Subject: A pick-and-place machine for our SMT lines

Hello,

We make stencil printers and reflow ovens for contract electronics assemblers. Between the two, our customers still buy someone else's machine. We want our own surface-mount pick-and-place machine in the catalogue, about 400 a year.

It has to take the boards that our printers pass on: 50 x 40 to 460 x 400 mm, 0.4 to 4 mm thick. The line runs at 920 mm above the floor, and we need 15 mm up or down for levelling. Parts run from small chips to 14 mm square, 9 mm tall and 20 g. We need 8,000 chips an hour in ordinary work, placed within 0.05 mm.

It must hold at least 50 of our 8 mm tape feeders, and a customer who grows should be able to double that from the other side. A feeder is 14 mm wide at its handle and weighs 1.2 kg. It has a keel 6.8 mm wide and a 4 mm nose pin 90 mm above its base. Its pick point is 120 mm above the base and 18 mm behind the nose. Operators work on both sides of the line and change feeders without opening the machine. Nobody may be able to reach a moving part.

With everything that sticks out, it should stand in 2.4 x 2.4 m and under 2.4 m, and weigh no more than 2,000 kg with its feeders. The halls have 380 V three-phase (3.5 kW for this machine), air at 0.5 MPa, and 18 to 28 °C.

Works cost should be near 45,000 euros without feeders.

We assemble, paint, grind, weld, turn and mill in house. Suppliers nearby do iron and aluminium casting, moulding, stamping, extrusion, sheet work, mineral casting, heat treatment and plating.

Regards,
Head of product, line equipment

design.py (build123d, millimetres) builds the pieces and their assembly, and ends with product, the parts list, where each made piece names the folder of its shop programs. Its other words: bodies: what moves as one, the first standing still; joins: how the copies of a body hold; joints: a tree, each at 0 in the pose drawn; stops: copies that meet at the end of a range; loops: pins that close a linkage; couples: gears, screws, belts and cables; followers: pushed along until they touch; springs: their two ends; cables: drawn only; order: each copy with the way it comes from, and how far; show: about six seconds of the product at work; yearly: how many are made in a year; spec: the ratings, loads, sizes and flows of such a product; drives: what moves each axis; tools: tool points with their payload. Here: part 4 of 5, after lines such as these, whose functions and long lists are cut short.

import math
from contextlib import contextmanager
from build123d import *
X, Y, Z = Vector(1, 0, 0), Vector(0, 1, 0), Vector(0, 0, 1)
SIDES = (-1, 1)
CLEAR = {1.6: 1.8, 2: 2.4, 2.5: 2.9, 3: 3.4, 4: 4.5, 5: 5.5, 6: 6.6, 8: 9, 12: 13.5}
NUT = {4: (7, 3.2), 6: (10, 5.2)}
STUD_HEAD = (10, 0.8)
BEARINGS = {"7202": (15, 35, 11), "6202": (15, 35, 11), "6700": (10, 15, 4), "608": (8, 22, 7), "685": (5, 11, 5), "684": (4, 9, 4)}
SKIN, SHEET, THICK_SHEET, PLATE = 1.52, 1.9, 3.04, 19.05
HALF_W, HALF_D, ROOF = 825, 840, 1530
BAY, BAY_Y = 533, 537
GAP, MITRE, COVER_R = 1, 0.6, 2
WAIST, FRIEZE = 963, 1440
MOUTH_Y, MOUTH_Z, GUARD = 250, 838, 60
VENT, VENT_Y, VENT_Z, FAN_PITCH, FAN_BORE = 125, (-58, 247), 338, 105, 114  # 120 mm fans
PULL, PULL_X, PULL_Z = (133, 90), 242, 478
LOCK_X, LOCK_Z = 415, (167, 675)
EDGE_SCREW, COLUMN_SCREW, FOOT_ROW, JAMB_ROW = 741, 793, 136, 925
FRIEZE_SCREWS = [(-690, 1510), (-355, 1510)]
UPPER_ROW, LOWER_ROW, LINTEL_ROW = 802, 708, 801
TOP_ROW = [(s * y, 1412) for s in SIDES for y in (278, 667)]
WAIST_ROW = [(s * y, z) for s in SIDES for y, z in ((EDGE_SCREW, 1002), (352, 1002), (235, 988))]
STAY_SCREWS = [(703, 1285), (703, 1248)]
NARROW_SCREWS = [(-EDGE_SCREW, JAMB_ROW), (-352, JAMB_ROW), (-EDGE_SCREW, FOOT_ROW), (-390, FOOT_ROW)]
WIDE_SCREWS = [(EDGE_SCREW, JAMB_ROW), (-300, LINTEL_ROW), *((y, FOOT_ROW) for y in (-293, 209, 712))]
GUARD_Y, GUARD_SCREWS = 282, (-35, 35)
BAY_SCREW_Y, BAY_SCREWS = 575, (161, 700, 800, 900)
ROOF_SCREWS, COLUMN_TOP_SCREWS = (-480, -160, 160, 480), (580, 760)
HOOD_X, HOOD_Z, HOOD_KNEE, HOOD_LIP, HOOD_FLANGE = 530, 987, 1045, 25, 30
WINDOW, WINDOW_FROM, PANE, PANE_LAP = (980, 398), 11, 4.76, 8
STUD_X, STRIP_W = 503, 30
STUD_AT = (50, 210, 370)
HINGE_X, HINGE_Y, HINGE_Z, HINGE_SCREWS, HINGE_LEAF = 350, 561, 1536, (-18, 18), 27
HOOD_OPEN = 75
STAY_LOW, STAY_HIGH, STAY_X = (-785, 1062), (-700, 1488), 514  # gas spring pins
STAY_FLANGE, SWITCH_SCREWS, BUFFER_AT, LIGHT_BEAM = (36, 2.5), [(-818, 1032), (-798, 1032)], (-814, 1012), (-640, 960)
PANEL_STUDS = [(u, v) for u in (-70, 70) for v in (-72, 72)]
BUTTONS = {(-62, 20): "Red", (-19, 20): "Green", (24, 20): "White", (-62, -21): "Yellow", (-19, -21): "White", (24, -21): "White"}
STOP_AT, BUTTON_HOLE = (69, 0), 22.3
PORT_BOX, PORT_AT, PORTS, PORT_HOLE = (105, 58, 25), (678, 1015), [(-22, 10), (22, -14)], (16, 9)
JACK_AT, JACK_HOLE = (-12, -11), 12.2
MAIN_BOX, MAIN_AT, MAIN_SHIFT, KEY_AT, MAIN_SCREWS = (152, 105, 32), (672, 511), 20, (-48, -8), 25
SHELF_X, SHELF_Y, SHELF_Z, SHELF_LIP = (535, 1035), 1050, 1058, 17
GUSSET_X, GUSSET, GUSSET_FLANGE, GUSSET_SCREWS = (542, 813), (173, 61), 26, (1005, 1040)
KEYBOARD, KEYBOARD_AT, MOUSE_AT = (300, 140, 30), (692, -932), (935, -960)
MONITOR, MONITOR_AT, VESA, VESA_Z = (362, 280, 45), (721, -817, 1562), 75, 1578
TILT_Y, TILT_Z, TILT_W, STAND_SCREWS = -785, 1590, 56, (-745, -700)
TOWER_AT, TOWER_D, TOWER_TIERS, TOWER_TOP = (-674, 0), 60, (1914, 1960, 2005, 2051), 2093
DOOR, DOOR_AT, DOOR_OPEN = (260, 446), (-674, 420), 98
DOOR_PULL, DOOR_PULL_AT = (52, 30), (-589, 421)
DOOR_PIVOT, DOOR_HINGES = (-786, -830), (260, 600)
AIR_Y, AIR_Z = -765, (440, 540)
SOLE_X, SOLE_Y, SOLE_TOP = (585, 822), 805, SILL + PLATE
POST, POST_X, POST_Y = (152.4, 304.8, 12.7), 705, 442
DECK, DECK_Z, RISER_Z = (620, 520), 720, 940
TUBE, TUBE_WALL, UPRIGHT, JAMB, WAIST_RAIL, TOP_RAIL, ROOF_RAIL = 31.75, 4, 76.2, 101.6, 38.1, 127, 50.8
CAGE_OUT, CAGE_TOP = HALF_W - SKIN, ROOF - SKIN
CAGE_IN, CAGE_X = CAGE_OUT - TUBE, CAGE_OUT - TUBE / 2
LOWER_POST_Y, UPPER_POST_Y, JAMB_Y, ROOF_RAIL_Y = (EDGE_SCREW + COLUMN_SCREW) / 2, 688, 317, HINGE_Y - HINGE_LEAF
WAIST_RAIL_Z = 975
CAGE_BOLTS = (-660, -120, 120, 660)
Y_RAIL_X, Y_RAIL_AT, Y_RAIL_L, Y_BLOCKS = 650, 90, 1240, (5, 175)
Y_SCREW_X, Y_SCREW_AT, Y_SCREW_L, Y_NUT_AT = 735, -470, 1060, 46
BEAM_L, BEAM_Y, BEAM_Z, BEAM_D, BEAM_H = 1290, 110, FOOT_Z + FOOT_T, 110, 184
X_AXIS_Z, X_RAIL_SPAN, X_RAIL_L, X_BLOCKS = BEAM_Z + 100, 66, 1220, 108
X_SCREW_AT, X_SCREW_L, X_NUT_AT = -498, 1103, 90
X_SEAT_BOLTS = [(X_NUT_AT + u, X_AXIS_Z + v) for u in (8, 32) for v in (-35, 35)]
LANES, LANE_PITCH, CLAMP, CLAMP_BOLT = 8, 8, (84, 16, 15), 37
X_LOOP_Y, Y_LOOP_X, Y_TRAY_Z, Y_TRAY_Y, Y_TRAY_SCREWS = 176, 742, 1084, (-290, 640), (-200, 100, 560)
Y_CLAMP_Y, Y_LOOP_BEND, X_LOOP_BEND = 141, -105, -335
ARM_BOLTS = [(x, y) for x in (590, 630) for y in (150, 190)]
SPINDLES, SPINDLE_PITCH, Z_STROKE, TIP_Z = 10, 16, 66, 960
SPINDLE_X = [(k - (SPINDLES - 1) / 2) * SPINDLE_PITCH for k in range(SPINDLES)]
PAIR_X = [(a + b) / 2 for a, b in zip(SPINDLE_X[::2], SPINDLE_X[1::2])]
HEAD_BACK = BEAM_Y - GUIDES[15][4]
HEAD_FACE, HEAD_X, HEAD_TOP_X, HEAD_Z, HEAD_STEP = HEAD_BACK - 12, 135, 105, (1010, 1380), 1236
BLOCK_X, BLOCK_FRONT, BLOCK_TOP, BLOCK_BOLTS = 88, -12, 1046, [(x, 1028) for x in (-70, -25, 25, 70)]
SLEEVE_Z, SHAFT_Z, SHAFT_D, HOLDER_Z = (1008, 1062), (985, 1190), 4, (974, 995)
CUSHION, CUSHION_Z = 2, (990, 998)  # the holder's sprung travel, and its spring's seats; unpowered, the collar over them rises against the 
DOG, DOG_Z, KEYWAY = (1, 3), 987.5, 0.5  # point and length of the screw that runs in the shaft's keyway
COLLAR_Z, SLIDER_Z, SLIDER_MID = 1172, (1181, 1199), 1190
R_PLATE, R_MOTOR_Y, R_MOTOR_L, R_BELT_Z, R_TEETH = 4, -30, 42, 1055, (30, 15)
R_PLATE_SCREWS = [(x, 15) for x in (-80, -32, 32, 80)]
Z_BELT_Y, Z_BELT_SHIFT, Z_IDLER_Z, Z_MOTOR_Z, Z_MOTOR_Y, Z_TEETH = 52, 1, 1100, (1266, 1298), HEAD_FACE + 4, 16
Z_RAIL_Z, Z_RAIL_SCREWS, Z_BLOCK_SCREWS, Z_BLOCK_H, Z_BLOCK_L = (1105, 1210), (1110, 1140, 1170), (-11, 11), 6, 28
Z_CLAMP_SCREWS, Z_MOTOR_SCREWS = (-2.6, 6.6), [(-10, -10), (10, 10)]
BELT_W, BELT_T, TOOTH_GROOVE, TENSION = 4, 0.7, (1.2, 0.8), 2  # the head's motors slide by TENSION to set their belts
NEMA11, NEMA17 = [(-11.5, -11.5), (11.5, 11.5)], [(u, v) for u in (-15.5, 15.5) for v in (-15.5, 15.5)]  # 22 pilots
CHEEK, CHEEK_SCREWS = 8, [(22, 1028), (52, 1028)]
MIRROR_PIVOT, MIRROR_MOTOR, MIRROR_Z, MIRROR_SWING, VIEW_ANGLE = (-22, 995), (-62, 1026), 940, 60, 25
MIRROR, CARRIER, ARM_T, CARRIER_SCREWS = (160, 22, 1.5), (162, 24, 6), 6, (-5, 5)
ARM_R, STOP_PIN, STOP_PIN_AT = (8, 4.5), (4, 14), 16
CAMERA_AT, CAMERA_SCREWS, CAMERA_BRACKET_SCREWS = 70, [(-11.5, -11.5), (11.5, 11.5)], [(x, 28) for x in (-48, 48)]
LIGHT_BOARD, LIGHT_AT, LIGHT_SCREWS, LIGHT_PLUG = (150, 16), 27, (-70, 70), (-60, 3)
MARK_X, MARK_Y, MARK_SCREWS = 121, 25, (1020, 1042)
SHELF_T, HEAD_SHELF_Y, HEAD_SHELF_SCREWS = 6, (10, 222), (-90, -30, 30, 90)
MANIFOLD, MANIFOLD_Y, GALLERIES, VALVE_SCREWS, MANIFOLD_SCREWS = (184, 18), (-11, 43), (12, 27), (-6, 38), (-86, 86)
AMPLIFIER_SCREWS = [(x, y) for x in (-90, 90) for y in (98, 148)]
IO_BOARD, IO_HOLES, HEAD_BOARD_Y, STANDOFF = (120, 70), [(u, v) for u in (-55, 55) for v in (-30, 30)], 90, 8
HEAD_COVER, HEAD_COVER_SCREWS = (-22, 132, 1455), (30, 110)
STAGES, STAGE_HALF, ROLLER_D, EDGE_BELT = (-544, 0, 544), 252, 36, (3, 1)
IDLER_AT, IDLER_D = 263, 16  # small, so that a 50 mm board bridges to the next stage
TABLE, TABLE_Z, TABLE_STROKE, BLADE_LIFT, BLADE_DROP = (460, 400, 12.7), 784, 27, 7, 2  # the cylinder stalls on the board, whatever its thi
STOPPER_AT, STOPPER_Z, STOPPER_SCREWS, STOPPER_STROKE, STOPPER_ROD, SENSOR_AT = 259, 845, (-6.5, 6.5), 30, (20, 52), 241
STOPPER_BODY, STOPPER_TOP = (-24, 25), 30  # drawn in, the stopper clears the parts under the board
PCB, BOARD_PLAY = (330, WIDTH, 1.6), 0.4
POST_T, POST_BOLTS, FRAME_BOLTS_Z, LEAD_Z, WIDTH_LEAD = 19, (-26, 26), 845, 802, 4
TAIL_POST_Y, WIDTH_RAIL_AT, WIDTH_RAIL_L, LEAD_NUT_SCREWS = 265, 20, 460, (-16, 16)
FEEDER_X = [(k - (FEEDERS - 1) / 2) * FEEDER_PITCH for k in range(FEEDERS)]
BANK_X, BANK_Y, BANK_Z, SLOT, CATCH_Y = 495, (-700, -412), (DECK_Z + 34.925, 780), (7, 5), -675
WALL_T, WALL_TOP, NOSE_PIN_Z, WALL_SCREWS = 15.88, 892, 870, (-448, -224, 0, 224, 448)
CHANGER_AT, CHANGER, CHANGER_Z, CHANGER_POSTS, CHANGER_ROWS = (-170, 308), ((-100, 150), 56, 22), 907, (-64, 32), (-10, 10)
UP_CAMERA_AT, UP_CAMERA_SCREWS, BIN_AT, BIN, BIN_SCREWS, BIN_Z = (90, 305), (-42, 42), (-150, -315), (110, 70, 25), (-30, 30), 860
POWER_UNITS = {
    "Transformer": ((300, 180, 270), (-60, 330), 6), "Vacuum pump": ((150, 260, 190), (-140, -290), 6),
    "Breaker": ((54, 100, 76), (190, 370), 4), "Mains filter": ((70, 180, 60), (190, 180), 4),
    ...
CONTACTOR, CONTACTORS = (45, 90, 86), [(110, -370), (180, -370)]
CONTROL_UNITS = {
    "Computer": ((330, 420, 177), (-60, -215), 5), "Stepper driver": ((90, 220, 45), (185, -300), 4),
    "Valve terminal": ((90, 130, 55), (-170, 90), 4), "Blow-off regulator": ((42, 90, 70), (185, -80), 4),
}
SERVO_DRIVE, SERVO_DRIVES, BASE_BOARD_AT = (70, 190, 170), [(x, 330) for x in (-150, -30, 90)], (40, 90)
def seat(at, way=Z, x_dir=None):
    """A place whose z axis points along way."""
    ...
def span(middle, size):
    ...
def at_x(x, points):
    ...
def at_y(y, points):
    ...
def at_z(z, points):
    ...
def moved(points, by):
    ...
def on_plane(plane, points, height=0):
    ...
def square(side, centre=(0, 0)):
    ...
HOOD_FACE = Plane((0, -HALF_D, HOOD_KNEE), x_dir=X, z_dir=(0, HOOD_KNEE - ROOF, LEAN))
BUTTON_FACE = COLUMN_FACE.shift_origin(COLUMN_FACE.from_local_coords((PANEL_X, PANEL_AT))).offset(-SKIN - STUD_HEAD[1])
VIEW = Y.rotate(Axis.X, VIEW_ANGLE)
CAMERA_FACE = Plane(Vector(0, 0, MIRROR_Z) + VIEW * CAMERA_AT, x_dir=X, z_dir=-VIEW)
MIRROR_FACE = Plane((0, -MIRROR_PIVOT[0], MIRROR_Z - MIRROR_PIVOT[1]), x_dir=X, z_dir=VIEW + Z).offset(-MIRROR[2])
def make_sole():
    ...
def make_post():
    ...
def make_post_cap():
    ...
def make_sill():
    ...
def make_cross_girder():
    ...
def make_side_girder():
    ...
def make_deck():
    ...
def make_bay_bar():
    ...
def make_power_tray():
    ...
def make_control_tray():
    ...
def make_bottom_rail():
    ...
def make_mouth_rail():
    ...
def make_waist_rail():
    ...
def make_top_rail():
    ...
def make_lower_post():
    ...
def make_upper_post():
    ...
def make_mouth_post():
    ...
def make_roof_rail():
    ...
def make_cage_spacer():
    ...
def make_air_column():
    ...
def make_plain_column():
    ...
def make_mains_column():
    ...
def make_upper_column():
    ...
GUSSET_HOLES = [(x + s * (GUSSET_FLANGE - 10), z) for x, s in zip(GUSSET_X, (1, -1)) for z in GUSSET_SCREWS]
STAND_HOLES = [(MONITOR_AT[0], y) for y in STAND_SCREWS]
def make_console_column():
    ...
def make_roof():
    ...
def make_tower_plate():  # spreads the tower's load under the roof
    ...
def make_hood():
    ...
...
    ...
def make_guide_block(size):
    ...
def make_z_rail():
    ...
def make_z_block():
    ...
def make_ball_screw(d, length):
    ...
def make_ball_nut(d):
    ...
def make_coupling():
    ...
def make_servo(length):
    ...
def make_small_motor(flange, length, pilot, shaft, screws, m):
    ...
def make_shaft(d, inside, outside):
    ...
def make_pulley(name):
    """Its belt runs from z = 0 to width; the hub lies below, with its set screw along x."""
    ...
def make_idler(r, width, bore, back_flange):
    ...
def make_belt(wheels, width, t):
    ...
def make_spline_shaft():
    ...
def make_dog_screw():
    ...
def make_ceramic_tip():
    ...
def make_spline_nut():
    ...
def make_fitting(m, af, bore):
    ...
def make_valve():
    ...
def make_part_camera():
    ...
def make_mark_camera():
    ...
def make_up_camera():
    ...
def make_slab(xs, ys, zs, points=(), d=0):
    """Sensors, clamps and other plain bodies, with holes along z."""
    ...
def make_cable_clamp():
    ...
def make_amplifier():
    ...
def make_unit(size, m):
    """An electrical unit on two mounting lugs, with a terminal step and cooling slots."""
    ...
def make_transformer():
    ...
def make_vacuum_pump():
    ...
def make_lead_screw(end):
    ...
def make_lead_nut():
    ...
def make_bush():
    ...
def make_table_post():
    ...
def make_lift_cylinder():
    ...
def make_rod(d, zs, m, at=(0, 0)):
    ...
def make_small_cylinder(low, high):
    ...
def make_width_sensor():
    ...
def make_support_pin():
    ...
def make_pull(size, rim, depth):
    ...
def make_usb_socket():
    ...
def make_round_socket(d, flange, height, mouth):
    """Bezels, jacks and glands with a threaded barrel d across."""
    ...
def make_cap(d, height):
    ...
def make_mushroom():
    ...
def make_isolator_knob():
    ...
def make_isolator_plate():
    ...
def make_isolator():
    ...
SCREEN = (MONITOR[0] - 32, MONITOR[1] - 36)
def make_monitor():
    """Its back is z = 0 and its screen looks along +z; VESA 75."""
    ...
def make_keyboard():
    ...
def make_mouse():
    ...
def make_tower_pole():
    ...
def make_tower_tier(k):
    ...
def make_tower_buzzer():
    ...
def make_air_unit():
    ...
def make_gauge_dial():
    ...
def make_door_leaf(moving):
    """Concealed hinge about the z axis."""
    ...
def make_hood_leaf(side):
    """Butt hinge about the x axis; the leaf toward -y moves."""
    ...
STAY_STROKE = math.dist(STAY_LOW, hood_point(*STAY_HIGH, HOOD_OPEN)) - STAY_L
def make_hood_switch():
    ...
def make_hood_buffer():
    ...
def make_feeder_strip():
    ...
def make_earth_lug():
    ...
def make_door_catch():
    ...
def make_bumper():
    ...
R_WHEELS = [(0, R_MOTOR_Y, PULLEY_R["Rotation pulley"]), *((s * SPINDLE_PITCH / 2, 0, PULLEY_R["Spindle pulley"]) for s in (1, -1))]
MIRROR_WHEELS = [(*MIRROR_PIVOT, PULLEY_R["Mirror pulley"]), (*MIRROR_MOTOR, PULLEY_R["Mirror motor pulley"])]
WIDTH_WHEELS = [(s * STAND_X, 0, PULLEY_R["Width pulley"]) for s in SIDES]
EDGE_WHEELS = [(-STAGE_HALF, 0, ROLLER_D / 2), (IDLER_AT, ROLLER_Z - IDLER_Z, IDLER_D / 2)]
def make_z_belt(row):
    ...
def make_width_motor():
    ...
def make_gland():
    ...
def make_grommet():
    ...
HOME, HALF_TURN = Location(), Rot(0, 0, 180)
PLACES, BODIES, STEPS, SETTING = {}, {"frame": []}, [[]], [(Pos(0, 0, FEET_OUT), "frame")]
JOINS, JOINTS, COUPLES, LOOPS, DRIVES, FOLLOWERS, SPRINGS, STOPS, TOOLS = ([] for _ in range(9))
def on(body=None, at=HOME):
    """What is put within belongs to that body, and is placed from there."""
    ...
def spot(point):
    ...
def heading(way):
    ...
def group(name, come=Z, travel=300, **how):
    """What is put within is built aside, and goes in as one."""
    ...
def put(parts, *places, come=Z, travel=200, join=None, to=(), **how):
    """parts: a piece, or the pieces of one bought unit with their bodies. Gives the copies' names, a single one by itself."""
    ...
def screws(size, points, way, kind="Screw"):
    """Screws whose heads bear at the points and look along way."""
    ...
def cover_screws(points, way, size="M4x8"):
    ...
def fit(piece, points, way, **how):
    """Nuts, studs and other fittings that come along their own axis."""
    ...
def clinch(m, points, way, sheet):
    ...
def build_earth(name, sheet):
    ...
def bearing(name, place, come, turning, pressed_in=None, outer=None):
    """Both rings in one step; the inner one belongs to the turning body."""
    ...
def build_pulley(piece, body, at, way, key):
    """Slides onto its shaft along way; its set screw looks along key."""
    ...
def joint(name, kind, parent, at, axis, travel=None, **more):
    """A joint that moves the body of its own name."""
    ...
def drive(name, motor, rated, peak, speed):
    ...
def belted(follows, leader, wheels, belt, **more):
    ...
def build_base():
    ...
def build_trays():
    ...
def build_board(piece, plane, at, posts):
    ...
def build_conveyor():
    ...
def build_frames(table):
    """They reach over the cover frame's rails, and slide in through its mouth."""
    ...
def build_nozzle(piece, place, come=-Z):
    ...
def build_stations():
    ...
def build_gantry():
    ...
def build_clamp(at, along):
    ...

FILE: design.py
def build_z_axis(k):
    """Servo, belt, guide and slider of one spindle; gives the inner ring of the slider's bearing."""
    n, (x, (belt_x, top)) = k + 1, (SPINDLE_X[k], Z_MOTORS[k])
    name, rotor, idler = f"z{n}", f"Z motor {n}", f"Z idler {n}"
    motor = put({"Z servo": None, "Z servo shaft": rotor}, seat((belt_x, Z_MOTOR_Y, top), -Y, -X), come=Y, travel=40)
    screws("M2.5x8", at_y(HEAD_FACE, moved(Z_MOTOR_SCREWS, (belt_x, top))), -Y)
    pulley = build_pulley("Z pulley", rotor, (belt_x, Z_BELT_Y + BELT_W, top), -Y, Z)
    with on(at=Pos(x, 0, 0)):
        put({"Z rail": None, "Z block": name}, come=-Y, travel=30)
        screws("M1.6x6", [(0, HEAD_FACE - 2, z) for z in Z_RAIL_SCREWS], -Y)
        wheel = fit({"Z idler": idler, "Z idler hub": None}, [(Z_BELT_SHIFT, Z_BELT_Y + BELT_W, Z_IDLER_Z)], -Y)[0]
        screws("M3x30", [(Z_BELT_SHIFT, Z_BELT_Y - 1.5, Z_IDLER_Z)], -Y)
        with on(name):
            with group(f"slider {n}", -Y, 30):
                slider = put("Slider", Pos(0, 0, SLIDER_MID))
                put("O ring", Pos(0, 0, SLIDER_Z[0] + BEARINGS["684"][2] + 0.65), come=-Z, travel=20)
                swivel = bearing("684", Pos(0, 0, SLIDER_Z[0]), -Z, f"r{n}", slider)
            screws("M2x5", [(0, HEAD_FACE - Z_BLOCK_H - 3, SLIDER_MID + z) for z in Z_BLOCK_SCREWS], -Y)
            fit("Fitting M5", [(0, 0, SLIDER_Z[1])], Z)
        belt = put(("Short Z belt", "Long Z belt")[k % 2], seat((Z_BELT_SHIFT, Z_BELT_Y + BELT_W, 0), -Y), in_place="wound")
        with on(name):
            put("Belt clamp", Location(Plane((-WEB, Z_BELT_Y, SLIDER_MID), x_dir=Z, z_dir=-X)), come=-X, travel=10)
            screws("M2x8", [(-WEB - 2.5, Z_BELT_Y + y, SLIDER_MID) for y in Z_CLAMP_SCREWS], -X)
    joint(name, "slide", "x", (x, HEAD_FACE - 2, SLIDER_MID), Z, (-Z_STROKE, 0))
    joint(rotor, "hinge", "x", (belt_x, Z_MOTOR_Y + 10, top), Y)
    joint(idler, "hinge", "x", (belt_x, Z_BELT_Y + 2, Z_IDLER_Z), Y)
    belted(rotor, name, [pulley, slider], belt)  # the slider is no wheel but is clamped to a straight run, and goes 32 mm a turn (11.25 degrees a mm)
    belted(idler, rotor, [wheel, pulley], belt)
    drive(name, motor, 18, 55, 1000)
    return swivel


def build_holder(n, shaft):
    """The sprung holder and its nozzle, on the shaft's end. The spring sets the placing force."""
    name = f"holder {n}"
    put("Spindle collar", Pos(0, 0, CUSHION_Z[1]), come=-Z, travel=30)
    screws("M2x2.5", [(0, -4.5, CUSHION_Z[1] + 4)], -Y, "Set screw")
    spring = put("Cushion spring", Pos(0, 0, CUSHION_Z[0]), come=-Z, travel=30)
    with on(name):
        holder = put("Nozzle holder", Pos(0, 0, HOLDER_Z[0]), come=-Z, travel=30)
        dog = put("Dog screw", seat((0, KEYWAY - SHAFT_D / 2 - 0.05 - DOG[1], DOG_Z), -Y), come=-Y, travel=6)
        JOINS.append([build_nozzle("Nozzle", Pos(0, 0, HOLDER_Z[0])), holder, "press"])
    joint(name, "slide", f"r{n}", (0, 0, CUSHION_Z[0]), Z, (0, CUSHION))
    STOPS.extend({"joint": name, "at": at, "between": [dog, shaft]} for at in (0, CUSHION))
    SPRINGS.append({"copy": spring, "from": [name, spot((0, 0, CUSHION_Z[0]))], "to": [f"r{n}", spot((0, 0, CUSHION_Z[1]))]})


def build_spindles(swivels):
    """The block with ten sleeves and spline shafts, and a stepper for each pair."""
    width, pulleys = BEARINGS["6700"][2], []
    put("Spindle block")
    rings = []
    for n, x in enumerate(SPINDLE_X, 1):
        rings.append([bearing("6700", Pos(x, 0, HEAD_Z[0] + 2), Z, f"sleeve {n}")])
        put("Bearing spacer", Pos(x, 0, HEAD_Z[0] + 2 + width), travel=40)
        rings[-1].append(bearing("6700", Pos(x, 0, BLOCK_TOP - width), Z, f"sleeve {n}"))
    put("Rotation plate", Pos(0, 0, BLOCK_TOP))
    screws("M3x10", at_z(BLOCK_TOP + R_PLATE, R_PLATE_SCREWS), Z)
    for n, x in enumerate(SPINDLE_X, 1):
        name, turning = f"r{n}", f"sleeve {n}"
        with on(name, Pos(x, 0, 0)):
            with group(f"spindle {n}", Z, 80):
                sleeve = put({"Sleeve": turning}, Pos(0, 0, SLEEVE_Z[0]), join="press", to=rings[n - 1])
                pulleys.append(build_pulley("Spindle pulley", turning, (0, 0, R_BELT_Z), Z, Y))
                nut, shaft = put({"Spline nut": turning, "Spline shaft": None}, come=-Z, travel=200)
                spring = put("Return spring", Pos(0, 0, SLEEVE_Z[1]), travel=150)
                put("Spindle collar", Pos(0, 0, COLLAR_Z), travel=30)
                screws("M2x2.5", [(0, -4.5, COLLAR_Z + 4)], -Y, "Set screw")
            build_holder(n, shaft)
        JOINS.extend([[nut, sleeve, "glue"], [shaft, swivels[n - 1], "glue"]])  # retaining compound in the slider's bearing lets the servo pull the shaft as well as push it
        joint(name, "hinge", f"z{n}", (x, 0, SLIDER_Z[0] + 2), Z)
        joint(turning, "hinge", "x", (x, 0, BLOCK_TOP - 2), Z)
        LOOPS.append({"between": [name, turning], "type": "slot", "along": [0, 0, 1], "at": spot((x + 1.8, 0, SLEEVE_Z[0] + 9)), "axis": [1, 0, 0]})
        SPRINGS.append({"copy": spring, "from": [turning, spot((x, 0, SLEEVE_Z[1]))], "to": [name, spot((x, 0, COLLAR_Z))]})
        TOOLS.append({"on": f"Nozzle-{len(PLACES['Nozzle'])}", "at": spot((x, 0, TIP_Z)), "payload_kg": 0.02})  # with the wide nozzle, which holds by 1.6 N; the one in the head takes chips to 0.4 g
    for k, x in enumerate(PAIR_X):
        rotor = f"R motor {k + 1}"
        motor = put({"Small stepper": None, "Small stepper shaft": rotor}, Pos(x, R_MOTOR_Y, BLOCK_TOP), come=-Z, travel=30)
        screws("M2.5x8", at_z(BLOCK_TOP + R_PLATE, moved(NEMA11, (x, R_MOTOR_Y))), Z)
        pulley = build_pulley("Rotation pulley", rotor, (x, R_MOTOR_Y, R_BELT_Z), Z, -Y)
        belt = put("Rotation belt", Pos(x, 0, R_BELT_Z), in_place="wound")
        joint(rotor, "hinge", "x", (x, R_MOTOR_Y, BLOCK_TOP - 10), Z)
        belted(rotor, f"sleeve {2 * k + 1}", [pulley, pulleys[2 * k]], belt)
        belted(f"sleeve {2 * k + 2}", f"sleeve {2 * k + 1}", [pulleys[2 * k + 1], pulleys[2 * k]], belt)
        drive(f"r{2 * k + 1}", motor, 0.1, 0.12, 1800)


def build_vision():
    pivot, outside = Pos(0, *MIRROR_PIVOT), BLOCK_X + CHEEK
    with on("mirror", pivot * Rot(-MIRROR_SWING, 0, 0)), group("mirror", -Z.rotate(Axis.X, MIRROR_SWING), 60):
        carrier = put("Mirror carrier", MIRROR_FACE.location)
        put("Mirror", MIRROR_FACE.location, come=MIRROR_FACE.z_dir, join="glue", to=carrier)
        arms = []
        for s in SIDES:
            arms.append(put("Mirror arm", Pos(s * (CARRIER[0] + ARM_T) / 2, 0, 0), come=X * s))
            screws("M2.5x12", at_x(s * (CARRIER[0] / 2 + ARM_T), CARRIER_HOLES), X * s)
        shaft = put("Mirror shaft", seat((0, 0, 0), X), come=X, travel=220)
        screws("M3x5", [(s * (CARRIER[0] + ARM_T) / 2, 0, 8.175) for s in SIDES], Z, "Set screw")
    for s, piece in zip(SIDES, ("Left cheek", "Right cheek")):
        with group(piece.lower(), X * s, 90):
            cheek = put(piece)
            JOINS.append([bearing("685", seat((s * BLOCK_X, *MIRROR_PIVOT), X * s), X * -s, "mirror", cheek), shaft, "press"])
            if s > 0:
                motor = put({"Mirror servo": None, "Mirror servo shaft": "mirror motor"}, Location(Plane((BLOCK_X, *MIRROR_MOTOR), x_dir=Y, z_dir=X)), come=-X, travel=30)
                screws("M2.5x12", at_x(outside, moved(Z_MOTOR_SCREWS, MIRROR_MOTOR)), X)
            else:
                pins = fit("Stop pin", at_x(-outside, MIRROR_STOPS), X, join="press", to=cheek)
        screws("M4x16", at_x(s * outside, CHEEK_SCREWS), X * s)
    small = build_pulley("Mirror motor pulley", "mirror motor", (outside + 7, *MIRROR_MOTOR), X, -Y)
    large = build_pulley("Mirror pulley", "mirror", (outside + 7, *MIRROR_PIVOT), X, -Z)
    belt = put("Mirror belt", seat((outside + 7, 0, 0), X), in_place="wound")
    joint("mirror", "hinge", "x", (BLOCK_X + 2, *MIRROR_PIVOT), X, (0, MIRROR_SWING))
    joint("mirror motor", "hinge", "x", (BLOCK_X - 10, *MIRROR_MOTOR), X)
    belted("mirror motor", "mirror", [small, large], belt)
    STOPS.extend({"joint": "mirror", "at": at, "between": [arms[0], pin]} for at, pin in zip((0, MIRROR_SWING), pins))
    drive("mirror", motor, 0.18, 0.55, 1200)
    with group("part cameras", -Z, 120):
        bracket = put("Camera bracket")
        clinch(3, on_plane(CAMERA_FACE, [(x, LIGHT_AT) for x in LIGHT_SCREWS]), VIEW, bracket)
        put("Part camera", *(CAMERA_FACE.location * Pos(x, 0, 0) for x in PAIR_X), come=VIEW, travel=60)
        screws("M2.5x6", on_plane(CAMERA_FACE, [p for x in PAIR_X for p in moved(CAMERA_SCREWS, (x, 0))], SHEET), -VIEW)
        build_board("Light board", CAMERA_FACE.offset(SHEET), (0, LIGHT_AT), [(x, 0) for x in LIGHT_SCREWS])
    cover_screws(at_z(HEAD_Z[0] - SHEET, CAMERA_BRACKET_SCREWS), -Z, "M3x8")
    put("Camera mount", *(Pos(s * MARK_X, 0, 0) for s in SIDES), come=-Z)
    put("Mark camera", *(Pos(s * MARK_X, MARK_Y, 0) for s in SIDES), come=-Z)
    screws("M4x50", [(s * MARK_X, HEAD_BACK, z) for s in SIDES for z in MARK_SCREWS], Y)


def build_head_top():
    put("Head shelf", Pos(0, 0, HEAD_Z[1]))
    screws("M4x16", [(x, (HEAD_FACE + HEAD_BACK) / 2, SHELF_TOP) for x in HEAD_SHELF_SCREWS], Z)
    put("Head amplifier", come=Y)
    screws("M4x12", at_z(SHELF_TOP, AMPLIFIER_SCREWS), Z)
    with on(at=Pos(0, 0, SHELF_TOP)):
        with group("manifold"):
            put("Manifold")
            fit("Fitting M5", [(x, OUTLET_Y, 0) for x in SPINDLE_X], -Z)
            fit("Fitting M10", [(MANIFOLD[0] / 2, y, MANIFOLD[1] / 2) for y in GALLERIES], X)
            screws("M10x10", [(-MANIFOLD[0] / 2, y, MANIFOLD[1] / 2) for y in GALLERIES], -X, "Set screw")
            fit("Valve", [(x, 0, MANIFOLD[1]) for x in SPINDLE_X], Z)
            screws("M2x10", [(x, y, MANIFOLD[1] + 6) for x in SPINDLE_X for y in VALVE_SCREWS], Z)
        screws("M4x25", [(x, VALVE_SCREWS[1], MANIFOLD[1]) for x in MANIFOLD_SCREWS], Z)
    build_board("IO board", Plane.XY.offset(SHELF_TOP), (0, HEAD_BOARD_Y), IO_HOLES)
    build_clamp((0, X_LOOP_Y, SHELF_TOP), Y)
    put("Head cover")
    for s in SIDES:
        cover_screws([(s * (HEAD_TOP_X + SKIN), y, SHELF_TOP - SHELF_T / 2) for y in HEAD_COVER_SCREWS], X * s, "M3x8")


def build_head():
    with on("x"):
        with group("head", -Y):
            put("Head plate")
            swivels = {k: build_z_axis(k) for k in reversed(range(SPINDLES))}
            with group("spindle block", -Z, 220):
                build_spindles(swivels)
            screws("M5x20", at_y(HEAD_BACK, BLOCK_BOLTS), Y)
            build_vision()
            build_head_top()
        screws("M4x20", at_y(HEAD_FACE, X_BLOCK_SCREWS), -Y)
        screws("M5x20", at_y(HEAD_FACE, X_SEAT_BOLTS), -Y)


def build_cage():
    bottoms, tops = [], []
    with group("cover frame", Z, 1500):
        for turned in (HOME, HALF_TURN):
            with on(at=turned):
                bottoms.append(put("Bottom rail"))
                lower = put("Lower post", *(Pos(0, s * LOWER_POST_Y, 0) for s in SIDES), join="weld", to=bottoms[-1])
                mouth = put("Mouth rail", come=-X, join="weld", to=lower)
                jambs = put("Mouth post", *(Pos(0, s * JAMB_Y, 0) for s in SIDES), join="weld", to=mouth)
                waist = put("Waist rail", join="weld", to=lower + jambs)
                upper = put("Upper post", *(Pos(0, s * UPPER_POST_Y, 0) for s in SIDES), join="weld", to=waist)
                tops.append(put("Top rail", join="weld", to=upper))
        rails = put("Roof rail", *(Pos(0, s * ROOF_RAIL_Y, CAGE_TOP - TUBE / 2) for s in SIDES), join="weld", to=tops)
        build_earth("cage", bottoms[0])
        for turned, rail in zip((HOME, HALF_TURN), rails):
            with on(at=turned):
                build_earth("rail", rail)
        clinch(4, [(Y_LOOP_X + s * CLAMP_BOLT, Y_CLAMP_Y, Y_TRAY_Z - THICK_SHEET) for s in SIDES], -Z, put("Cable tray", come=-X))
        cover_screws([(CAGE_IN - THICK_SHEET, y, WAIST_RAIL_Z + WAIST_RAIL * 2 / 3) for y in Y_TRAY_SCREWS], -X)
        build_clamp((Y_LOOP_X, Y_CLAMP_Y, Y_TRAY_Z), X)
    for turned in (HOME, HALF_TURN):
        with on(at=turned):
            put("Screw M8x20", *(Pos(-CAGE_X, y, SOLE_TOP + TUBE_WALL) for y in CAGE_BOLTS), travel=60)
            put("Cage spacer", *(seat((-CAGE_IN, s * POST_Y, LINTEL_ROW), X) for s in SIDES), come=-Z, travel=40)
            screws("M8x25", [(-CAGE_IN - TUBE_WALL, s * POST_Y, LINTEL_ROW) for s in SIDES], -X)
    with on("y"):
        top = BEAM_Z + BEAM_H
        with group("cable arm", Z, 100):
            clinch(4, [(Y_LOOP_X + s * CLAMP_BOLT, Y_CLAMP_Y, top) for s in SIDES], -Z, put("Cable arm", Pos(0, 0, top)))
        cover_screws(at_z(top + THICK_SHEET, ARM_BOLTS), Z, "M4x12")
        build_clamp((Y_LOOP_X, Y_CLAMP_Y, top + THICK_SHEET), X)


def panel_fitting(parts, plane, points, wall, nut="Ring nut M22"):
    """Goes through its hole from the front, and takes a ring nut behind."""
    for point in points:
        put(dict.fromkeys(parts), plane.location * Pos(point), come=plane.z_dir, travel=40)
    fit(nut, on_plane(plane, points, -wall), -plane.z_dir)


def recess_floor(at, size):
    return Plane((at[0], size[2] + SKIN - HALF_D, at[1]), x_dir=X, z_dir=-Y)


def column_screws(side, upper):
    outer = [(-COLUMN_SCREW, UPPER_ROW), *FRIEZE_SCREWS] if upper else [(-COLUMN_SCREW, z) for z in (FOOT_ROW, LOWER_ROW)]
    cover_screws(at_x(side * HALF_W, outer), X * side)
    cover_screws([(side * BAY, -BAY_SCREW_Y, z) for z in BAY_SCREWS[2 * upper:2 * upper + 2]], X * -side)
    if upper:
        cover_screws([(side * x, -ROOF_RAIL_Y, ROOF) for x in COLUMN_TOP_SCREWS], Z)


def build_air_service():
    with group("air bracket", X, 40):
        clinch(4, at_y(AIR_Y + THICK_SHEET, AIR_SCREWS + [CATCH_AT]), Y, put("Air bracket"))
    cover_screws([(THICK_SHEET - CAGE_IN, 24 - LOWER_POST_Y, z) for z in AIR_Z], X)
    put({"Air unit": None, "Gauge dial": None}, come=-Y)
    screws("M4x10", at_y(AIR_Y - 3, AIR_SCREWS), -Y)
    catch = put("Door catch", come=-Y)
    screws("M4x10", at_y(AIR_Y - 4, [CATCH_AT]), -Y)
    with group("air door", -Y):
        door = put({"Air door": "air door"})
        for z in DOOR_HINGES:
            fixed, moving = put({"Door hinge": None, "Door hinge leaf": "air door"}, Pos(*DOOR_PIVOT, z), come=Y, travel=30)
            JOINS.append([moving, door, "weld"])
        with on("air door"):
            build_earth("door", door)
        fit({"Door pull": "air door"}, at_y(-HALF_D, [DOOR_PULL_AT]), -Y, join="snap", to=door)
    cover_screws([(3 - CAGE_IN, -20 - LOWER_POST_Y, z + s * 12) for z in DOOR_HINGES for s in SIDES], X)
    joint("air door", "hinge", "frame", (*DOOR_PIVOT, DOOR_HINGES[0] + 12), -Z, (0, DOOR_OPEN), holds_by=[catch, door])
    STOPS.extend([{"joint": "air door", "at": 0, "between": [door, catch]}, {"joint": "air door", "at": DOOR_OPEN, "between": [door, fixed]}])


def build_lower_columns(end):
    put("Air column" if end == "front" else "Plain column", come=-Y, travel=320)
    column_screws(-1, False)
    floor = recess_floor(MAIN_AT, MAIN_BOX)
    with group(end + " mains column", -Y, 320):
        column = put("Mains column")
        put("Isolator box" if end == "front" else "Inlet box", floor.location, come=Y, join="weld", to=column)
        build_earth("column", column)
        floor = floor.offset(SKIN)
        if end == "front":
            panel_fitting(["Key switch"], floor, [KEY_AT], SKIN)
            with on(at=floor.location * Pos(MAIN_SHIFT, -8, 0)):
                put("Isolator", Pos(0, 0, -SKIN), come=-Z)
                put({"Isolator plate": None, "Isolator knob": None})
                screws("M4x14", [(s * MAIN_SCREWS, s * MAIN_SCREWS, 3.8) for s in SIDES], Z)
        else:
            panel_fitting(["Inlet gland"], floor, [(x, 0) for x in (KEY_AT[0], 0, -KEY_AT[0])], SKIN)
    column_screws(1, False)


def build_cheek(column, side):
    """What an upper column carries for the hood; gives the buffer."""
    fit("Column pin", at_x(side * BAY, [STAY_LOW]), X * -side, join="weld", to=column)
    clinch(4, at_x(side * (BAY + SKIN), [BUFFER_AT, LIGHT_BEAM]), X * side, column)
    buffer = put("Hood buffer", Pos(side * (BAY - 10), 0, 0), come=X * -side, travel=40)
    screws("M4x25", at_x(side * (BAY - 20), [BUFFER_AT]), X * -side)
    return buffer


def build_upper_columns(end):
    with group(end + " left column", -Y, 520):
        buffer = build_cheek(put("Upper column"), -1)
    column_screws(-1, True)
    with group(end + " console", -Y, 520):
        column = put("Console column")
        put("Shelf bar", *(Pos(x, SKIN - HALF_D, 0) for x, _ in GUSSET_HOLES[::2]), come=Y, travel=12, join="weld", to=column)
        floor = recess_floor(PORT_AT, PORT_BOX)
        box = put("Port box", floor.location, come=Y, join="weld", to=column)
        fit("Weld stud M4x10", on_plane(BUTTON_FACE, PANEL_STUDS), -BUTTON_FACE.z_dir, join="weld", to=column)
        build_cheek(column, 1)
        clinch(4, at_x(BAY + SKIN, SWITCH_SCREWS), X, column)
        clinch(4, at_z(CAGE_TOP, STAND_HOLES), -Z, column)
        fit("USB socket", on_plane(floor, PORTS, SKIN), -Y, join="snap", to=box)
        panel_fitting(["Pendant socket"], floor.offset(SKIN), [JACK_AT], SKIN, "Ring nut M12")
        put("Button plate", BUTTON_FACE.location, come=-BUTTON_FACE.z_dir, travel=30)
        fit("Nut M4", on_plane(BUTTON_FACE, PANEL_STUDS, -SHEET), -BUTTON_FACE.z_dir)
        for at, colour in BUTTONS.items():
            panel_fitting(["Button bezel", colour + " button"], BUTTON_FACE, [at], SHEET)
        panel_fitting(["Stop collar", "Stop mushroom"], BUTTON_FACE, [STOP_AT], SHEET)
        put("Hood switch", come=-X, travel=40)
        screws("M4x25", at_x(BAY - 20, SWITCH_SCREWS), -X)
        fit("Grommet", [(MONITOR_AT[0] - 70, STAND_SCREWS[0], ROOF)], Z, join="snap", to=column)
    column_screws(1, True)
    with group(end + " shelf", -Y):
        shelf = put("Shelf", Pos(sum(SHELF_X) / 2, -(SHELF_Y + HALF_D + GAP) / 2, SHELF_Z))
        for piece, x in zip(("Left gusset", "Right gusset"), GUSSET_X):
            put(piece, Pos(x, -HALF_D, SHELF_Z), come=-Z, join="weld", to=shelf)  # spot welded
    cover_screws(at_y(-HALF_D - THICK_SHEET, GUSSET_HOLES), -Y, "M6x12")
    put("Keyboard", Pos(*KEYBOARD_AT, SHELF_Z + THICK_SHEET), join="rests", to=shelf)
    if end == "rear":
        put("Mouse", Pos(*MOUSE_AT, SHELF_Z + THICK_SHEET), join="rests", to=shelf)
    with group(end + " monitor stand"), on(at=Pos(MONITOR_AT[0], 0, 0)):
        stand = put("Monitor stand")
        for s in SIDES:
            put("Clinch nut M6", seat((s * (TILT_W / 2 - THICK_SHEET), TILT_Y, TILT_Z), X * -s), come=X * -s, travel=15, join="press", to=stand)
    cover_screws(at_z(ROOF + THICK_SHEET, STAND_HOLES), Z)
    with group(end + " monitor", -Y):
        put({"Monitor": None, "Screen": None}, seat(MONITOR_AT, -Y))
        put("Monitor plate", Pos(MONITOR_AT[0], 0, 0), come=Y)
        cover_screws(at_y(MONITOR_AT[1] + SHEET, square(VESA, (MONITOR_AT[0], VESA_Z))), Y)
    for s in SIDES:
        cover_screws([(MONITOR_AT[0] + s * (TILT_W / 2 + SHEET), TILT_Y, TILT_Z)], X * s, "M6x10")
    return buffer


def build_hood(end, buffer):
    name, back, middle = end + " hood", HOOD_FACE.offset(-SKIN - STUD_HEAD[1]), WINDOW_FROM + WINDOW[1] / 2
    studs = [(s * STUD_X, v) for s in SIDES for v in STUD_AT]
    with on(name), group(name, -Y):
        hood = put("Hood")
        for s in SIDES:
            fit("Hood pin", at_x(s * (HOOD_X - SKIN), [STAY_HIGH]), X * -s, join="weld", to=hood)
        fit("Weld stud M4x12", on_plane(back, studs), -back.z_dir, join="weld", to=hood)
        build_earth("hood", hood)
        clinch(4, [(s * HINGE_X + u, -HINGE_Y - HINGE_LEAF, CAGE_TOP) for s in SIDES for u in HINGE_SCREWS], -Z, hood)
        tapes = put("Glazing tape", *(back.location * Pos(0, middle + s * (WINDOW[1] + PANE_LAP) / 2, 0) for s in SIDES), come=-back.z_dir, travel=20, join="glue", to=hood)
        put("Window", back.location * Pos(0, middle, -PANE), come=-back.z_dir, travel=20, join="glue", to=tapes)
        put("Window strip", *(back.location * Pos(s * STUD_X, 0, -PANE) for s in SIDES), come=-back.z_dir, travel=20)
        fit("Nut M4", on_plane(back, studs, -PANE - SKIN), -back.z_dir)
    for s in SIDES:
        hinge = put({"Hood hinge": None, "Hood hinge leaf": name}, Pos(s * HINGE_X, -HINGE_Y, HINGE_Z))
        cover_screws([(s * HINGE_X + u, -ROOF_RAIL_Y, ROOF + 4) for u in HINGE_SCREWS], Z, "M4x12")
        with on(name):
            cover_screws([(s * HINGE_X + u, -HINGE_Y - HINGE_LEAF, ROOF + 4) for u in HINGE_SCREWS], Z, "M4x12")
    for s, word in zip(SIDES, ("left", "right")):
        low, high = Vector(s * STAY_X, *STAY_LOW), Vector(s * STAY_X, *STAY_HIGH)
        rod, barrel = f"{end} {word} stay", f"{end} {word} stay tube"
        stay = put({"Gas spring rod": rod, "Gas spring": barrel}, seat(low, high - low), path=[heading(move) for move in (X * -12 * s, Y * 25, X * 12 * s, Z * -560, Y * -400)])
        for point, body in ((low, None), (high, name)):
            put({"E clip": body}, seat(point - X * (s * 4.12), X * -s), come=-Z, travel=12)
        joint(rod, "hinge", "frame", low, X)
        joint(barrel, "slide", rod, (low + high) / 2, (high - low).normalized(), (0, STAY_STROKE))
        STOPS.append({"joint": barrel, "at": STAY_STROKE, "between": stay})
        LOOPS.append({"between": [barrel, name], "at": spot(high), "axis": heading(X)})
        put(("Beam sender", "Beam receiver")[s > 0], seat((s * BAY, *LIGHT_BEAM), X * -s), come=X * -s, travel=40)  # guards the gap over the feeders
        screws("M4x16", at_x(s * (BAY - 12), [LIGHT_BEAM]), X * -s)
    joint(name, "hinge", "frame", (HINGE_X, -HINGE_Y, HINGE_Z), -X, (0, HOOD_OPEN), holds_by=hinge)  # the gas springs carry the weight, the hinges' friction holds what is left
    STOPS.extend([{"joint": name, "at": 0, "between": [hood, buffer]}, {"joint": name, "at": HOOD_OPEN, "between": stay}])


def build_panels(end):
    with group(end + " wide panel", -X):
        put("Wide panel")
        put("Fan", *(seat((-CAGE_OUT, y, VENT_Z), -X) for y in VENT_Y), come=X)
        put("Grille", *(seat((-HALF_W, y, VENT_Z), -X, Y) for y in VENT_Y), come=-X)
        screws("M4x16", at_x(-HALF_W - 4.5, [p for y in VENT_Y for p in square(FAN_PITCH, (y, VENT_Z))]), -X)
    put("Narrow panel", come=-X)
    put("Upper panel", come=-X)
    middle = (MOUTH_Z + WAIST) / 2
    put("Guard", *(Pos(-HALF_W, s * GUARD_Y, middle) * Rot(90 - 90 * s, 0, 0) for s in SIDES), come=-X)
    cover_screws(at_x(-HALF_W, WIDE_SCREWS + NARROW_SCREWS + TOP_ROW + WAIST_ROW + STAY_SCREWS), -X)
    cover_screws([(-CAGE_OUT - SHEET, s * GUARD_Y, middle + v) for s in SIDES for v in GUARD_SCREWS], -X)
    with group(end + " bay panel", -Y, 320):
        panel = put("Bay panel")
        build_earth("panel", panel)
    fit("Panel lock", [(s * LOCK_X, -BAY_Y, z) for s in SIDES for z in LOCK_Z], -Y)
    for s in SIDES:
        JOINS.append([fit({"Pocket pull": None, "Pull flap": None}, [(s * PULL_X, -BAY_Y, PULL_Z)], -Y)[0], panel, "snap"])


def build_covers():
    ends, buffers = {"front": HOME, "rear": HALF_TURN}, {}
    build_air_service()
    for end, turned in ends.items():
        with on(at=turned):
            build_lower_columns(end)
            buffers[end] = build_upper_columns(end)
    with group("roof"):
        fit("Tower plate", [(*TOWER_AT, CAGE_TOP)], -Z, join="weld", to=put("Roof"))  # spot welded
        put(dict.fromkeys(["Tower pole", "Green tier", "Amber tier", "Red tier", "Tower buzzer"]), Pos(*TOWER_AT, 0))
        fit("Ring nut M22", [(*TOWER_AT, CAGE_TOP - THICK_SHEET)], -Z)
    cover_screws([(x, s * ROOF_RAIL_Y, ROOF) for x in ROOF_SCREWS for s in SIDES], Z)
    for end, turned in ends.items():
        with on(at=turned):
            build_hood(end, buffers[end])
            build_panels(end)
    with on(at=ends["rear"]):
        put("Bank guard", come=-Y)
        cover_screws([(x, BANK_Y[0] - THICK_SHEET, BANK_Z[0] + 10) for x in WALL_SCREWS], -Y, "M6x12")


def build_feeders(plate):
    for x in FEEDER_X:
        JOINS.append([put(dict.fromkeys(["Feeder", "Feeder handle", "Film box"]), Pos(x, 0, 0), come=-Y, travel=560)[0], plate, "snap"])


def copies(name, piece):
    return [place * piece for place in PLACES[name]]


build_base()
build_trays()
FRONT_BANK = build_stations()
PIN_TABLE = build_conveyor()
build_gantry()
build_head()
build_cage()
build_frames(PIN_TABLE)
build_covers()
build_feeders(FRONT_BANK)

if __name__ == "__main__":
    assembly = Compound(children=[
        *copies("Sole", make_sole()),  # Sole
        *copies("Post", make_post()),  # Post
        *copies("Side girder", make_side_girder()),  # Side girder
        *copies("Sill", make_sill()),  # Sill
        *copies("Cross girder", make_cross_girder()),  # Cross girder
        *copies("Deck", make_deck()),  # Deck
        *copies("Bay bar", make_bay_bar()),  # Bay bar
        *copies("Post cap", make_post_cap()),  # Post cap
        *copies("Weld nut M30", make_nut(46, 30, 24)),  # Weld nut M30
        *copies("Weld stud M4x10", make_stud(4, 10)),  # Weld stud M4x10
        *copies("Earth lug", make_earth_lug()),  # Earth lug

        *copies("Nut M4", make_nut(NUT[4][0], 4, NUT[4][1])),  # Nut M4
        *copies("Foot", make_foot()),  # Foot
        *copies("Lock nut M30", make_nut(46, 30, 15)),  # Lock nut M30
        *copies("Power tray", make_power_tray()),  # Power tray
        *copies("Clinch nut M6", make_clinch_nut(6)),  # Clinch nut M6
        *copies("Transformer", make_transformer()),  # Transformer
        *copies("Vacuum pump", make_vacuum_pump()),  # Vacuum pump
        *copies("Clinch nut M4", make_clinch_nut(4)),  # Clinch nut M4
        *copies("Breaker", make_unit(*POWER_UNITS["Breaker"][::2])),  # Breaker
        *copies("Mains filter", make_unit(*POWER_UNITS["Mains filter"][::2])),  # Mains filter
        *copies("Logic supply", make_unit(*POWER_UNITS["Logic supply"][::2])),  # Logic supply
        *copies("Axis supply", make_unit(*POWER_UNITS["Axis supply"][::2])),  # Axis supply
        *copies("Safety relay", make_unit(*POWER_UNITS["Safety relay"][::2])),  # Safety relay
        *copies("Branch breakers", make_unit(*POWER_UNITS["Branch breakers"][::2])),  # Branch breakers
        *copies("Fuse block", make_unit(*POWER_UNITS["Fuse block"][::2])),  # Fuse block
        *copies("Earth block", make_unit(*POWER_UNITS["Earth block"][::2])),  # Earth block
        *copies("Contactor", make_unit(CONTACTOR, 4)),  # Contactor
        *copies("Control tray", make_control_tray()),  # Control tray
        *copies("Clinch nut M5", make_clinch_nut(5)),  # Clinch nut M5
        *copies("Computer", make_unit(*CONTROL_UNITS["Computer"][::2])),  # Computer
        *copies("Stepper driver", make_unit(*CONTROL_UNITS["Stepper driver"][::2])),  # Stepper driver
        *copies("Valve terminal", make_unit(*CONTROL_UNITS["Valve terminal"][::2])),  # Valve terminal
        *copies("Blow-off regulator", make_unit(*CONTROL_UNITS["Blow-off regulator"][::2])),  # Blow-off regulator
        *copies("Servo drive", make_unit(SERVO_DRIVE, 5)),  # Servo drive
        *copies("Board spacer", make_ring(6, 3.2, 0, STANDOFF)),  # Board spacer
        *copies("IO board", make_io_board()),  # IO board
        *copies("Lift cylinder", make_lift_cylinder()),  # Lift cylinder
        *copies("Lift rod", make_rod(20, (8, TABLE_Z - DECK_Z), 6)),  # Lift rod
        *copies("Ball bush", make_bush()),  # Ball bush
        *copies("Pin table", make_pin_table()),  # Pin table
        *copies("Table post", make_table_post()),  # Table post
        *copies("Support pin", make_support_pin()),  # Support pin
        *copies("Conveyor stand", make_conveyor_stand()),  # Conveyor stand
        *copies("Width rail", make_rail(15, WIDTH_RAIL_L)),  # Width rail
        *copies("Guide block 15", make_guide_block(15)),  # Guide block 15
        *copies("Sliding post", make_sliding_post()),  # Sliding post
        *copies("Idle lead nut", make_lead_nut()),  # Idle lead nut
        *copies("Fixed post", make_fixed_post()),  # Fixed post
        *copies("Tail post", make_tail_post()),  # Tail post
        *copies("Bearing 608 outer", make_race("608", True)),  # Bearing 608 outer
        *copies("Bearing 608 inner", make_race("608", False)),  # Bearing 608 inner
        *copies("Idle lead screw", make_lead_screw(TAIL_POST_Y + POST_T)),  # Idle lead screw
        *copies("Width pulley", make_pulley("Width pulley")),  # Width pulley
        *copies("Motor lead nut", make_lead_nut()),  # Motor lead nut
        *copies("Width motor", make_width_motor()),  # Width motor
        *copies("Motor lead screw", make_lead_screw(TAIL_POST_Y + POST_T + 40)),  # Motor lead screw
        *copies("Width belt", make_belt(WIDTH_WHEELS, 6, BELT_T)),  # Width belt
        *copies("Conveyor frame", make_conveyor_frame()),  # Conveyor frame
        *copies("Belt motor", make_small_motor(42, 40, 22, 5, NEMA17, 3)),  # Belt motor
        *copies("Belt motor shaft", make_shaft(5, 33, 24)),  # Belt motor shaft
        *copies("Drive roller", make_drive_roller()),  # Drive roller
        *copies("Belt idler", make_idler(IDLER_D / 2, EDGE_BELT[0], 9.1, False)),  # Belt idler
        *copies("Belt idler hub", make_ring(9, 5.2, -0.3, 5.7)),  # Belt idler hub
        *copies("Belt runner", make_belt_runner()),  # Belt runner
        *copies("Edge belt", make_belt(EDGE_WHEELS, *EDGE_BELT)),  # Edge belt
        *copies("Top strip", make_top_strip()),  # Top strip
        *copies("Width sensor", make_width_sensor()),  # Width sensor
        *copies("Stopper cylinder", make_small_cylinder(*STOPPER_BODY)),  # Stopper cylinder
        *copies("Stopper rod", make_rod(6, (STOPPER_BODY[0] + 5, STOPPER_TOP), 3, (0, STOPPER_ROD[0]))),  # Stopper rod
        *copies("Small cylinder", make_small_cylinder(-16, 13)),  # Small cylinder
        *copies("Small rod", make_rod(6, (-11, STOPPER_ROD[1]), 3, (0, STOPPER_ROD[0]))),  # Small rod
        *copies("Board sensor", make_slab((-6, 6), (-12, 12), (0, 22), [(0, 0)], CLEAR[3])),  # Board sensor
        *copies("Clamp blade", make_clamp_blade()),  # Clamp blade
        *copies("Shoulder screw", make_headed(4, 11, 10, 2.5, SHOULDER_SCREW)),  # Shoulder screw
        *copies("Circuit board", make_slab(span(0, PCB[0]), span(0, PCB[1]), (0, PCB[2]))),  # Circuit board
        *copies("Feeder plate", make_feeder_plate()),  # Feeder plate
        *copies("Feeder wall", make_feeder_wall()),  # Feeder wall
        *copies("Feeder strip", make_feeder_strip()),  # Feeder strip
        *copies("Feeder bearer", make_feeder_bearer()),  # Feeder bearer
        *copies("Tape chute", make_tape_chute()),  # Tape chute
        *copies("Bank guard", make_bank_guard()),  # Bank guard
        *copies("Long pillar", make_pillar(CHANGER_Z - CHANGER[2] - DECK_Z)),  # Long pillar
        *copies("Nozzle rack", make_nozzle_rack()),  # Nozzle rack
        *copies("Fine nozzle", make_fine_nozzle()),  # Fine nozzle
        *copies("Ceramic tip", make_ceramic_tip()),  # Ceramic tip
        *copies("Wide nozzle", make_wide_nozzle()),  # Wide nozzle
        *copies("O ring", make_o_ring()),  # O ring
        *copies("Shutter", make_shutter()),  # Shutter
        *copies("Fixed camera", make_up_camera()),  # Fixed camera
        *copies("Short pillar", make_pillar(BIN_Z - DECK_Z)),  # Short pillar
        *copies("Reject bin", make_reject_bin()),  # Reject bin
        *copies("Left bed", make_left_bed()),  # Left bed
        *copies("Y rail", make_rail(25, Y_RAIL_L)),  # Y rail
        *copies("Guide block 25", make_guide_block(25)),  # Guide block 25
        *copies("Beam foot", make_beam_foot()),  # Beam foot
        *copies("Stop block", make_stop_block()),  # Stop block
        *copies("Bumper", make_bumper()),  # Bumper
        *copies("Limit sensor", make_slab((-9, 9), (-14, 14), (0, 5), [(0, 0)], CLEAR[4])),  # Limit sensor
        *copies("Motor bracket", make_motor_bracket()),  # Motor bracket
        *copies("Bearing 7202 outer", make_race("7202", True)),  # Bearing 7202 outer
        *copies("Bearing 7202 inner", make_race("7202", False)),  # Bearing 7202 inner
        *copies("Bearing retainer", make_bearing_retainer()),  # Bearing retainer
        *copies("Y ball screw", make_ball_screw(25, Y_SCREW_L)),  # Y ball screw
        *copies("Y ball nut", make_ball_nut(25)),  # Y ball nut
        *copies("Y nut seat", make_y_nut_seat()),  # Y nut seat
        *copies("Bearing lock nut", make_nut(21, 15, 8)),  # Bearing lock nut
        *copies("Coupling", make_coupling()),  # Coupling
        *copies("Y servo", make_servo(127)),  # Y servo
        *copies("Y servo shaft", make_shaft(19, 56, 35)),  # Y servo shaft
        *copies("Bearing 6202 outer", make_race("6202", True)),  # Bearing 6202 outer
        *copies("Bearing 6202 inner", make_race("6202", False)),  # Bearing 6202 inner
        *copies("Y tail block", make_y_tail_block()),  # Y tail block
        *copies("Right bed", make_right_bed()),  # Right bed
        *copies("Beam", make_beam()),  # Beam
        *copies("X rail", make_rail(15, X_RAIL_L)),  # X rail
        *copies("X ball screw", make_ball_screw(20, X_SCREW_L)),  # X ball screw
        *copies("X ball nut", make_ball_nut(20)),  # X ball nut
        *copies("X nut seat", make_x_nut_seat()),  # X nut seat
        *copies("X servo", make_servo(112)),  # X servo
        *copies("X servo shaft", make_shaft(19, 56, 35)),  # X servo shaft
        *copies("Tail block", make_tail_block()),  # Tail block
        *copies("Cable clamp", make_cable_clamp()),  # Cable clamp
        *copies("Head plate", make_head_plate()),  # Head plate
        *copies("Z servo", make_small_motor(25, 70, 20, 5, Z_MOTOR_SCREWS, 2.5)),  # Z servo
        *copies("Z servo shaft", make_shaft(5, 63, 23)),  # Z servo shaft
        *copies("Z pulley", make_pulley("Z pulley")),  # Z pulley
        *copies("Z rail", make_z_rail()),  # Z rail
        *copies("Z block", make_z_block()),  # Z block
        *copies("Z idler", make_idler(Z_PULLEY_R, BELT_W, 5.6, True)),  # Z idler
        *copies("Z idler hub", make_ring(5.5, 3.2, Z_BELT_Y + BELT_W - HEAD_FACE, BELT_W + 1.5)),  # Z idler hub
        *copies("Slider", make_slider()),  # Slider
        *copies("Bearing 684 outer", make_race("684", True)),  # Bearing 684 outer
        *copies("Bearing 684 inner", make_race("684", False)),  # Bearing 684 inner
        *copies("Fitting M5", make_fitting(5, 8, 2.5)),  # Fitting M5
        *copies("Long Z belt", make_z_belt(1)),  # Long Z belt
        *copies("Belt clamp", make_belt_clamp()),  # Belt clamp
        *copies("Short Z belt", make_z_belt(0)),  # Short Z belt
        *copies("Spindle block", make_spindle_block()),  # Spindle block
        *copies("Bearing 6700 outer", make_race("6700", True)),  # Bearing 6700 outer
        *copies("Bearing 6700 inner", make_race("6700", False)),  # Bearing 6700 inner
        *copies("Bearing spacer", make_bearing_spacer()),  # Bearing spacer
        *copies("Rotation plate", make_rotation_plate()),  # Rotation plate
        *copies("Sleeve", make_sleeve()),  # Sleeve
        *copies("Spindle pulley", make_pulley("Spindle pulley")),  # Spindle pulley
        *copies("Spline nut", make_spline_nut()),  # Spline nut
        *copies("Spline shaft", make_spline_shaft()),  # Spline shaft
        *copies("Return spring", make_return_spring()),  # Return spring
        *copies("Spindle collar", make_spindle_collar()),  # Spindle collar
        *copies("Cushion spring", make_cushion_spring()),  # Cushion spring
        *copies("Nozzle holder", make_nozzle_holder()),  # Nozzle holder
        *copies("Dog screw", make_dog_screw()),  # Dog screw
        *copies("Nozzle", make_nozzle()),  # Nozzle
        *copies("Small stepper", make_small_motor(28, R_MOTOR_L, 22, 4, NEMA11, 2.5)),  # Small stepper
        *copies("Small stepper shaft", make_shaft(4, 25, 20)),  # Small stepper shaft
        *copies("Rotation pulley", make_pulley("Rotation pulley")),  # Rotation pulley
        *copies("Rotation belt", make_belt(R_WHEELS, BELT_W, 0.55)),  # Rotation belt
        *copies("Mirror carrier", make_mirror_carrier()),  # Mirror carrier
        *copies("Mirror", make_slab(span(0, MIRROR[0]), span(0, MIRROR[1]), (0, MIRROR[2]))),  # Mirror
        *copies("Mirror arm", make_mirror_arm()),  # Mirror arm
        *copies("Mirror shaft", make_mirror_shaft()),  # Mirror shaft
        *copies("Left cheek", make_left_cheek()),  # Left cheek
        *copies("Bearing 685 outer", make_race("685", True)),  # Bearing 685 outer
        *copies("Bearing 685 inner", make_race("685", False)),  # Bearing 685 inner
        *copies("Stop pin", make_shaft(STOP_PIN[0], 0, STOP_PIN[1])),  # Stop pin
        *copies("Right cheek", make_right_cheek()),  # Right cheek
        *copies("Mirror servo", make_small_motor(25, 70, 20, 5, Z_MOTOR_SCREWS, 2.5)),  # Mirror servo
        *copies("Mirror servo shaft", make_shaft(5, 63, 23)),  # Mirror servo shaft
        *copies("Mirror motor pulley", make_pulley("Mirror motor pulley")),  # Mirror motor pulley
        *copies("Mirror pulley", make_pulley("Mirror pulley")),  # Mirror pulley
        *copies("Mirror belt", make_belt(MIRROR_WHEELS, BELT_W, BELT_T)),  # Mirror belt
        *copies("Camera bracket", make_camera_bracket()),  # Camera bracket
        *copies("Clinch nut M3", make_clinch_nut(3)),  # Clinch nut M3
        *copies("Part camera", make_part_camera()),  # Part camera
        *copies("Light board", make_light_board()),  # Light board
        *copies("Camera mount", make_camera_mount()),  # Camera mount
        *copies("Mark camera", make_mark_camera()),  # Mark camera
        *copies("Head shelf", make_head_shelf()),  # Head shelf
        *copies("Head amplifier", make_amplifier()),  # Head amplifier
        *copies("Manifold", make_manifold()),  # Manifold
        *copies("Fitting M10", make_fitting(10, 12, 6.1)),  # Fitting M10
        *copies("Valve", make_valve()),  # Valve
        *copies("Head cover", make_head_cover()),  # Head cover
        *copies("Bottom rail", make_bottom_rail()),  # Bottom rail
        *copies("Lower post", make_lower_post()),  # Lower post
        *copies("Mouth rail", make_mouth_rail()),  # Mouth rail
        *copies("Mouth post", make_mouth_post()),  # Mouth post
        *copies("Waist rail", make_waist_rail()),  # Waist rail
        *copies("Upper post", make_upper_post()),  # Upper post
        *copies("Top rail", make_top_rail()),  # Top rail
        *copies("Roof rail", make_roof_rail()),  # Roof rail
        *copies("Cable tray", make_cable_tray()),  # Cable tray
        *copies("Cage spacer", make_cage_spacer()),  # Cage spacer
        *copies("Cable arm", make_cable_arm()),  # Cable arm
        *copies("Air bracket", make_air_bracket()),  # Air bracket
        *copies("Air unit", make_air_unit()),  # Air unit
        *copies("Gauge dial", make_gauge_dial()),  # Gauge dial
        *copies("Door catch", make_door_catch()),  # Door catch
        *copies("Air door", make_air_door()),  # Air door
        *copies("Door hinge", make_door_leaf(False)),  # Door hinge
        *copies("Door hinge leaf", make_door_leaf(True)),  # Door hinge leaf
        *copies("Door pull", make_pull(DOOR_PULL, 3, 12)),  # Door pull
        *copies("Air column", make_air_column()),  # Air column
        *copies("Mains column", make_mains_column()),  # Mains column
        *copies("Isolator box", make_isolator_box()),  # Isolator box
        *copies("Key switch", make_round_socket(22, 27, 12, 6)),  # Key switch
        *copies("Ring nut M22", make_nut(27, 22, 6)),  # Ring nut M22
        *copies("Isolator", make_isolator()),  # Isolator
        *copies("Isolator plate", make_isolator_plate()),  # Isolator plate
        *copies("Isolator knob", make_isolator_knob()),  # Isolator knob
        *copies("Upper column", make_upper_column()),  # Upper column
        *copies("Column pin", make_column_pin()),  # Column pin
        *copies("Hood buffer", make_hood_buffer()),  # Hood buffer
        *copies("Console column", make_console_column()),  # Console column
        *copies("Shelf bar", make_shelf_bar()),  # Shelf bar
        *copies("Port box", make_port_box()),  # Port box
        *copies("USB socket", make_usb_socket()),  # USB socket
        *copies("Pendant socket", make_round_socket(12, 16, 6, 9)),  # Pendant socket
        *copies("Ring nut M12", make_nut(15, 12, 3)),  # Ring nut M12
        *copies("Button plate", make_button_plate()),  # Button plate
        *copies("Button bezel", make_round_socket(22, 29, 7, 22)),  # Button bezel
        *copies("Red button", make_cap(22, 9)),  # Red button
        *copies("Green button", make_cap(22, 9)),  # Green button
        *copies("White button", make_cap(22, 9)),  # White button
        *copies("Yellow button", make_cap(22, 9)),  # Yellow button
        *copies("Stop collar", make_round_socket(22, 58, 10, 22)),  # Stop collar
        *copies("Stop mushroom", make_mushroom()),  # Stop mushroom
        *copies("Hood switch", make_hood_switch()),  # Hood switch
        *copies("Grommet", make_grommet()),  # Grommet
        *copies("Shelf", make_shelf()),  # Shelf
        *copies("Left gusset", make_left_gusset()),  # Left gusset
        *copies("Right gusset", make_right_gusset()),  # Right gusset
        *copies("Keyboard", make_keyboard()),  # Keyboard
        *copies("Monitor stand", make_monitor_stand()),  # Monitor stand
        *copies("Monitor", make_monitor()),  # Monitor
        *copies("Screen", make_slab(span(0, SCREEN[0]), span(0, SCREEN[1]), (MONITOR[2] - 3, MONITOR[2] - 1))),  # Screen
        *copies("Monitor plate", make_monitor_plate()),  # Monitor plate
        *copies("Plain column", make_plain_column()),  # Plain column
        *copies("Inlet box", make_inlet_box()),  # Inlet box
        *copies("Inlet gland", make_gland()),  # Inlet gland
        *copies("Mouse", make_mouse()),  # Mouse
        *copies("Roof", make_roof()),  # Roof
        *copies("Tower plate", make_tower_plate()),  # Tower plate
        *copies("Tower pole", make_tower_pole()),  # Tower pole
        *copies("Green tier", make_tower_tier(0)),  # Green tier
        *copies("Amber tier", make_tower_tier(1)),  # Amber tier
        *copies("Red tier", make_tower_tier(2)),  # Red tier
        *copies("Tower buzzer", make_tower_buzzer()),  # Tower buzzer
        *copies("Hood", make_hood()),  # Hood
        *copies("Hood pin", make_hood_pin()),  # Hood pin
        *copies("Weld stud M4x12", make_stud(4, 12)),  # Weld stud M4x12
        *copies("Glazing tape", make_slab(span(0, WINDOW[0]), span(0, PANE_LAP), (0, STUD_HEAD[1]))),  # Glazing tape
        *copies("Window", make_window()),  # Window
        *copies("Window strip", make_window_strip()),  # Window strip
        *copies("Hood hinge", make_hood_leaf(1)),  # Hood hinge
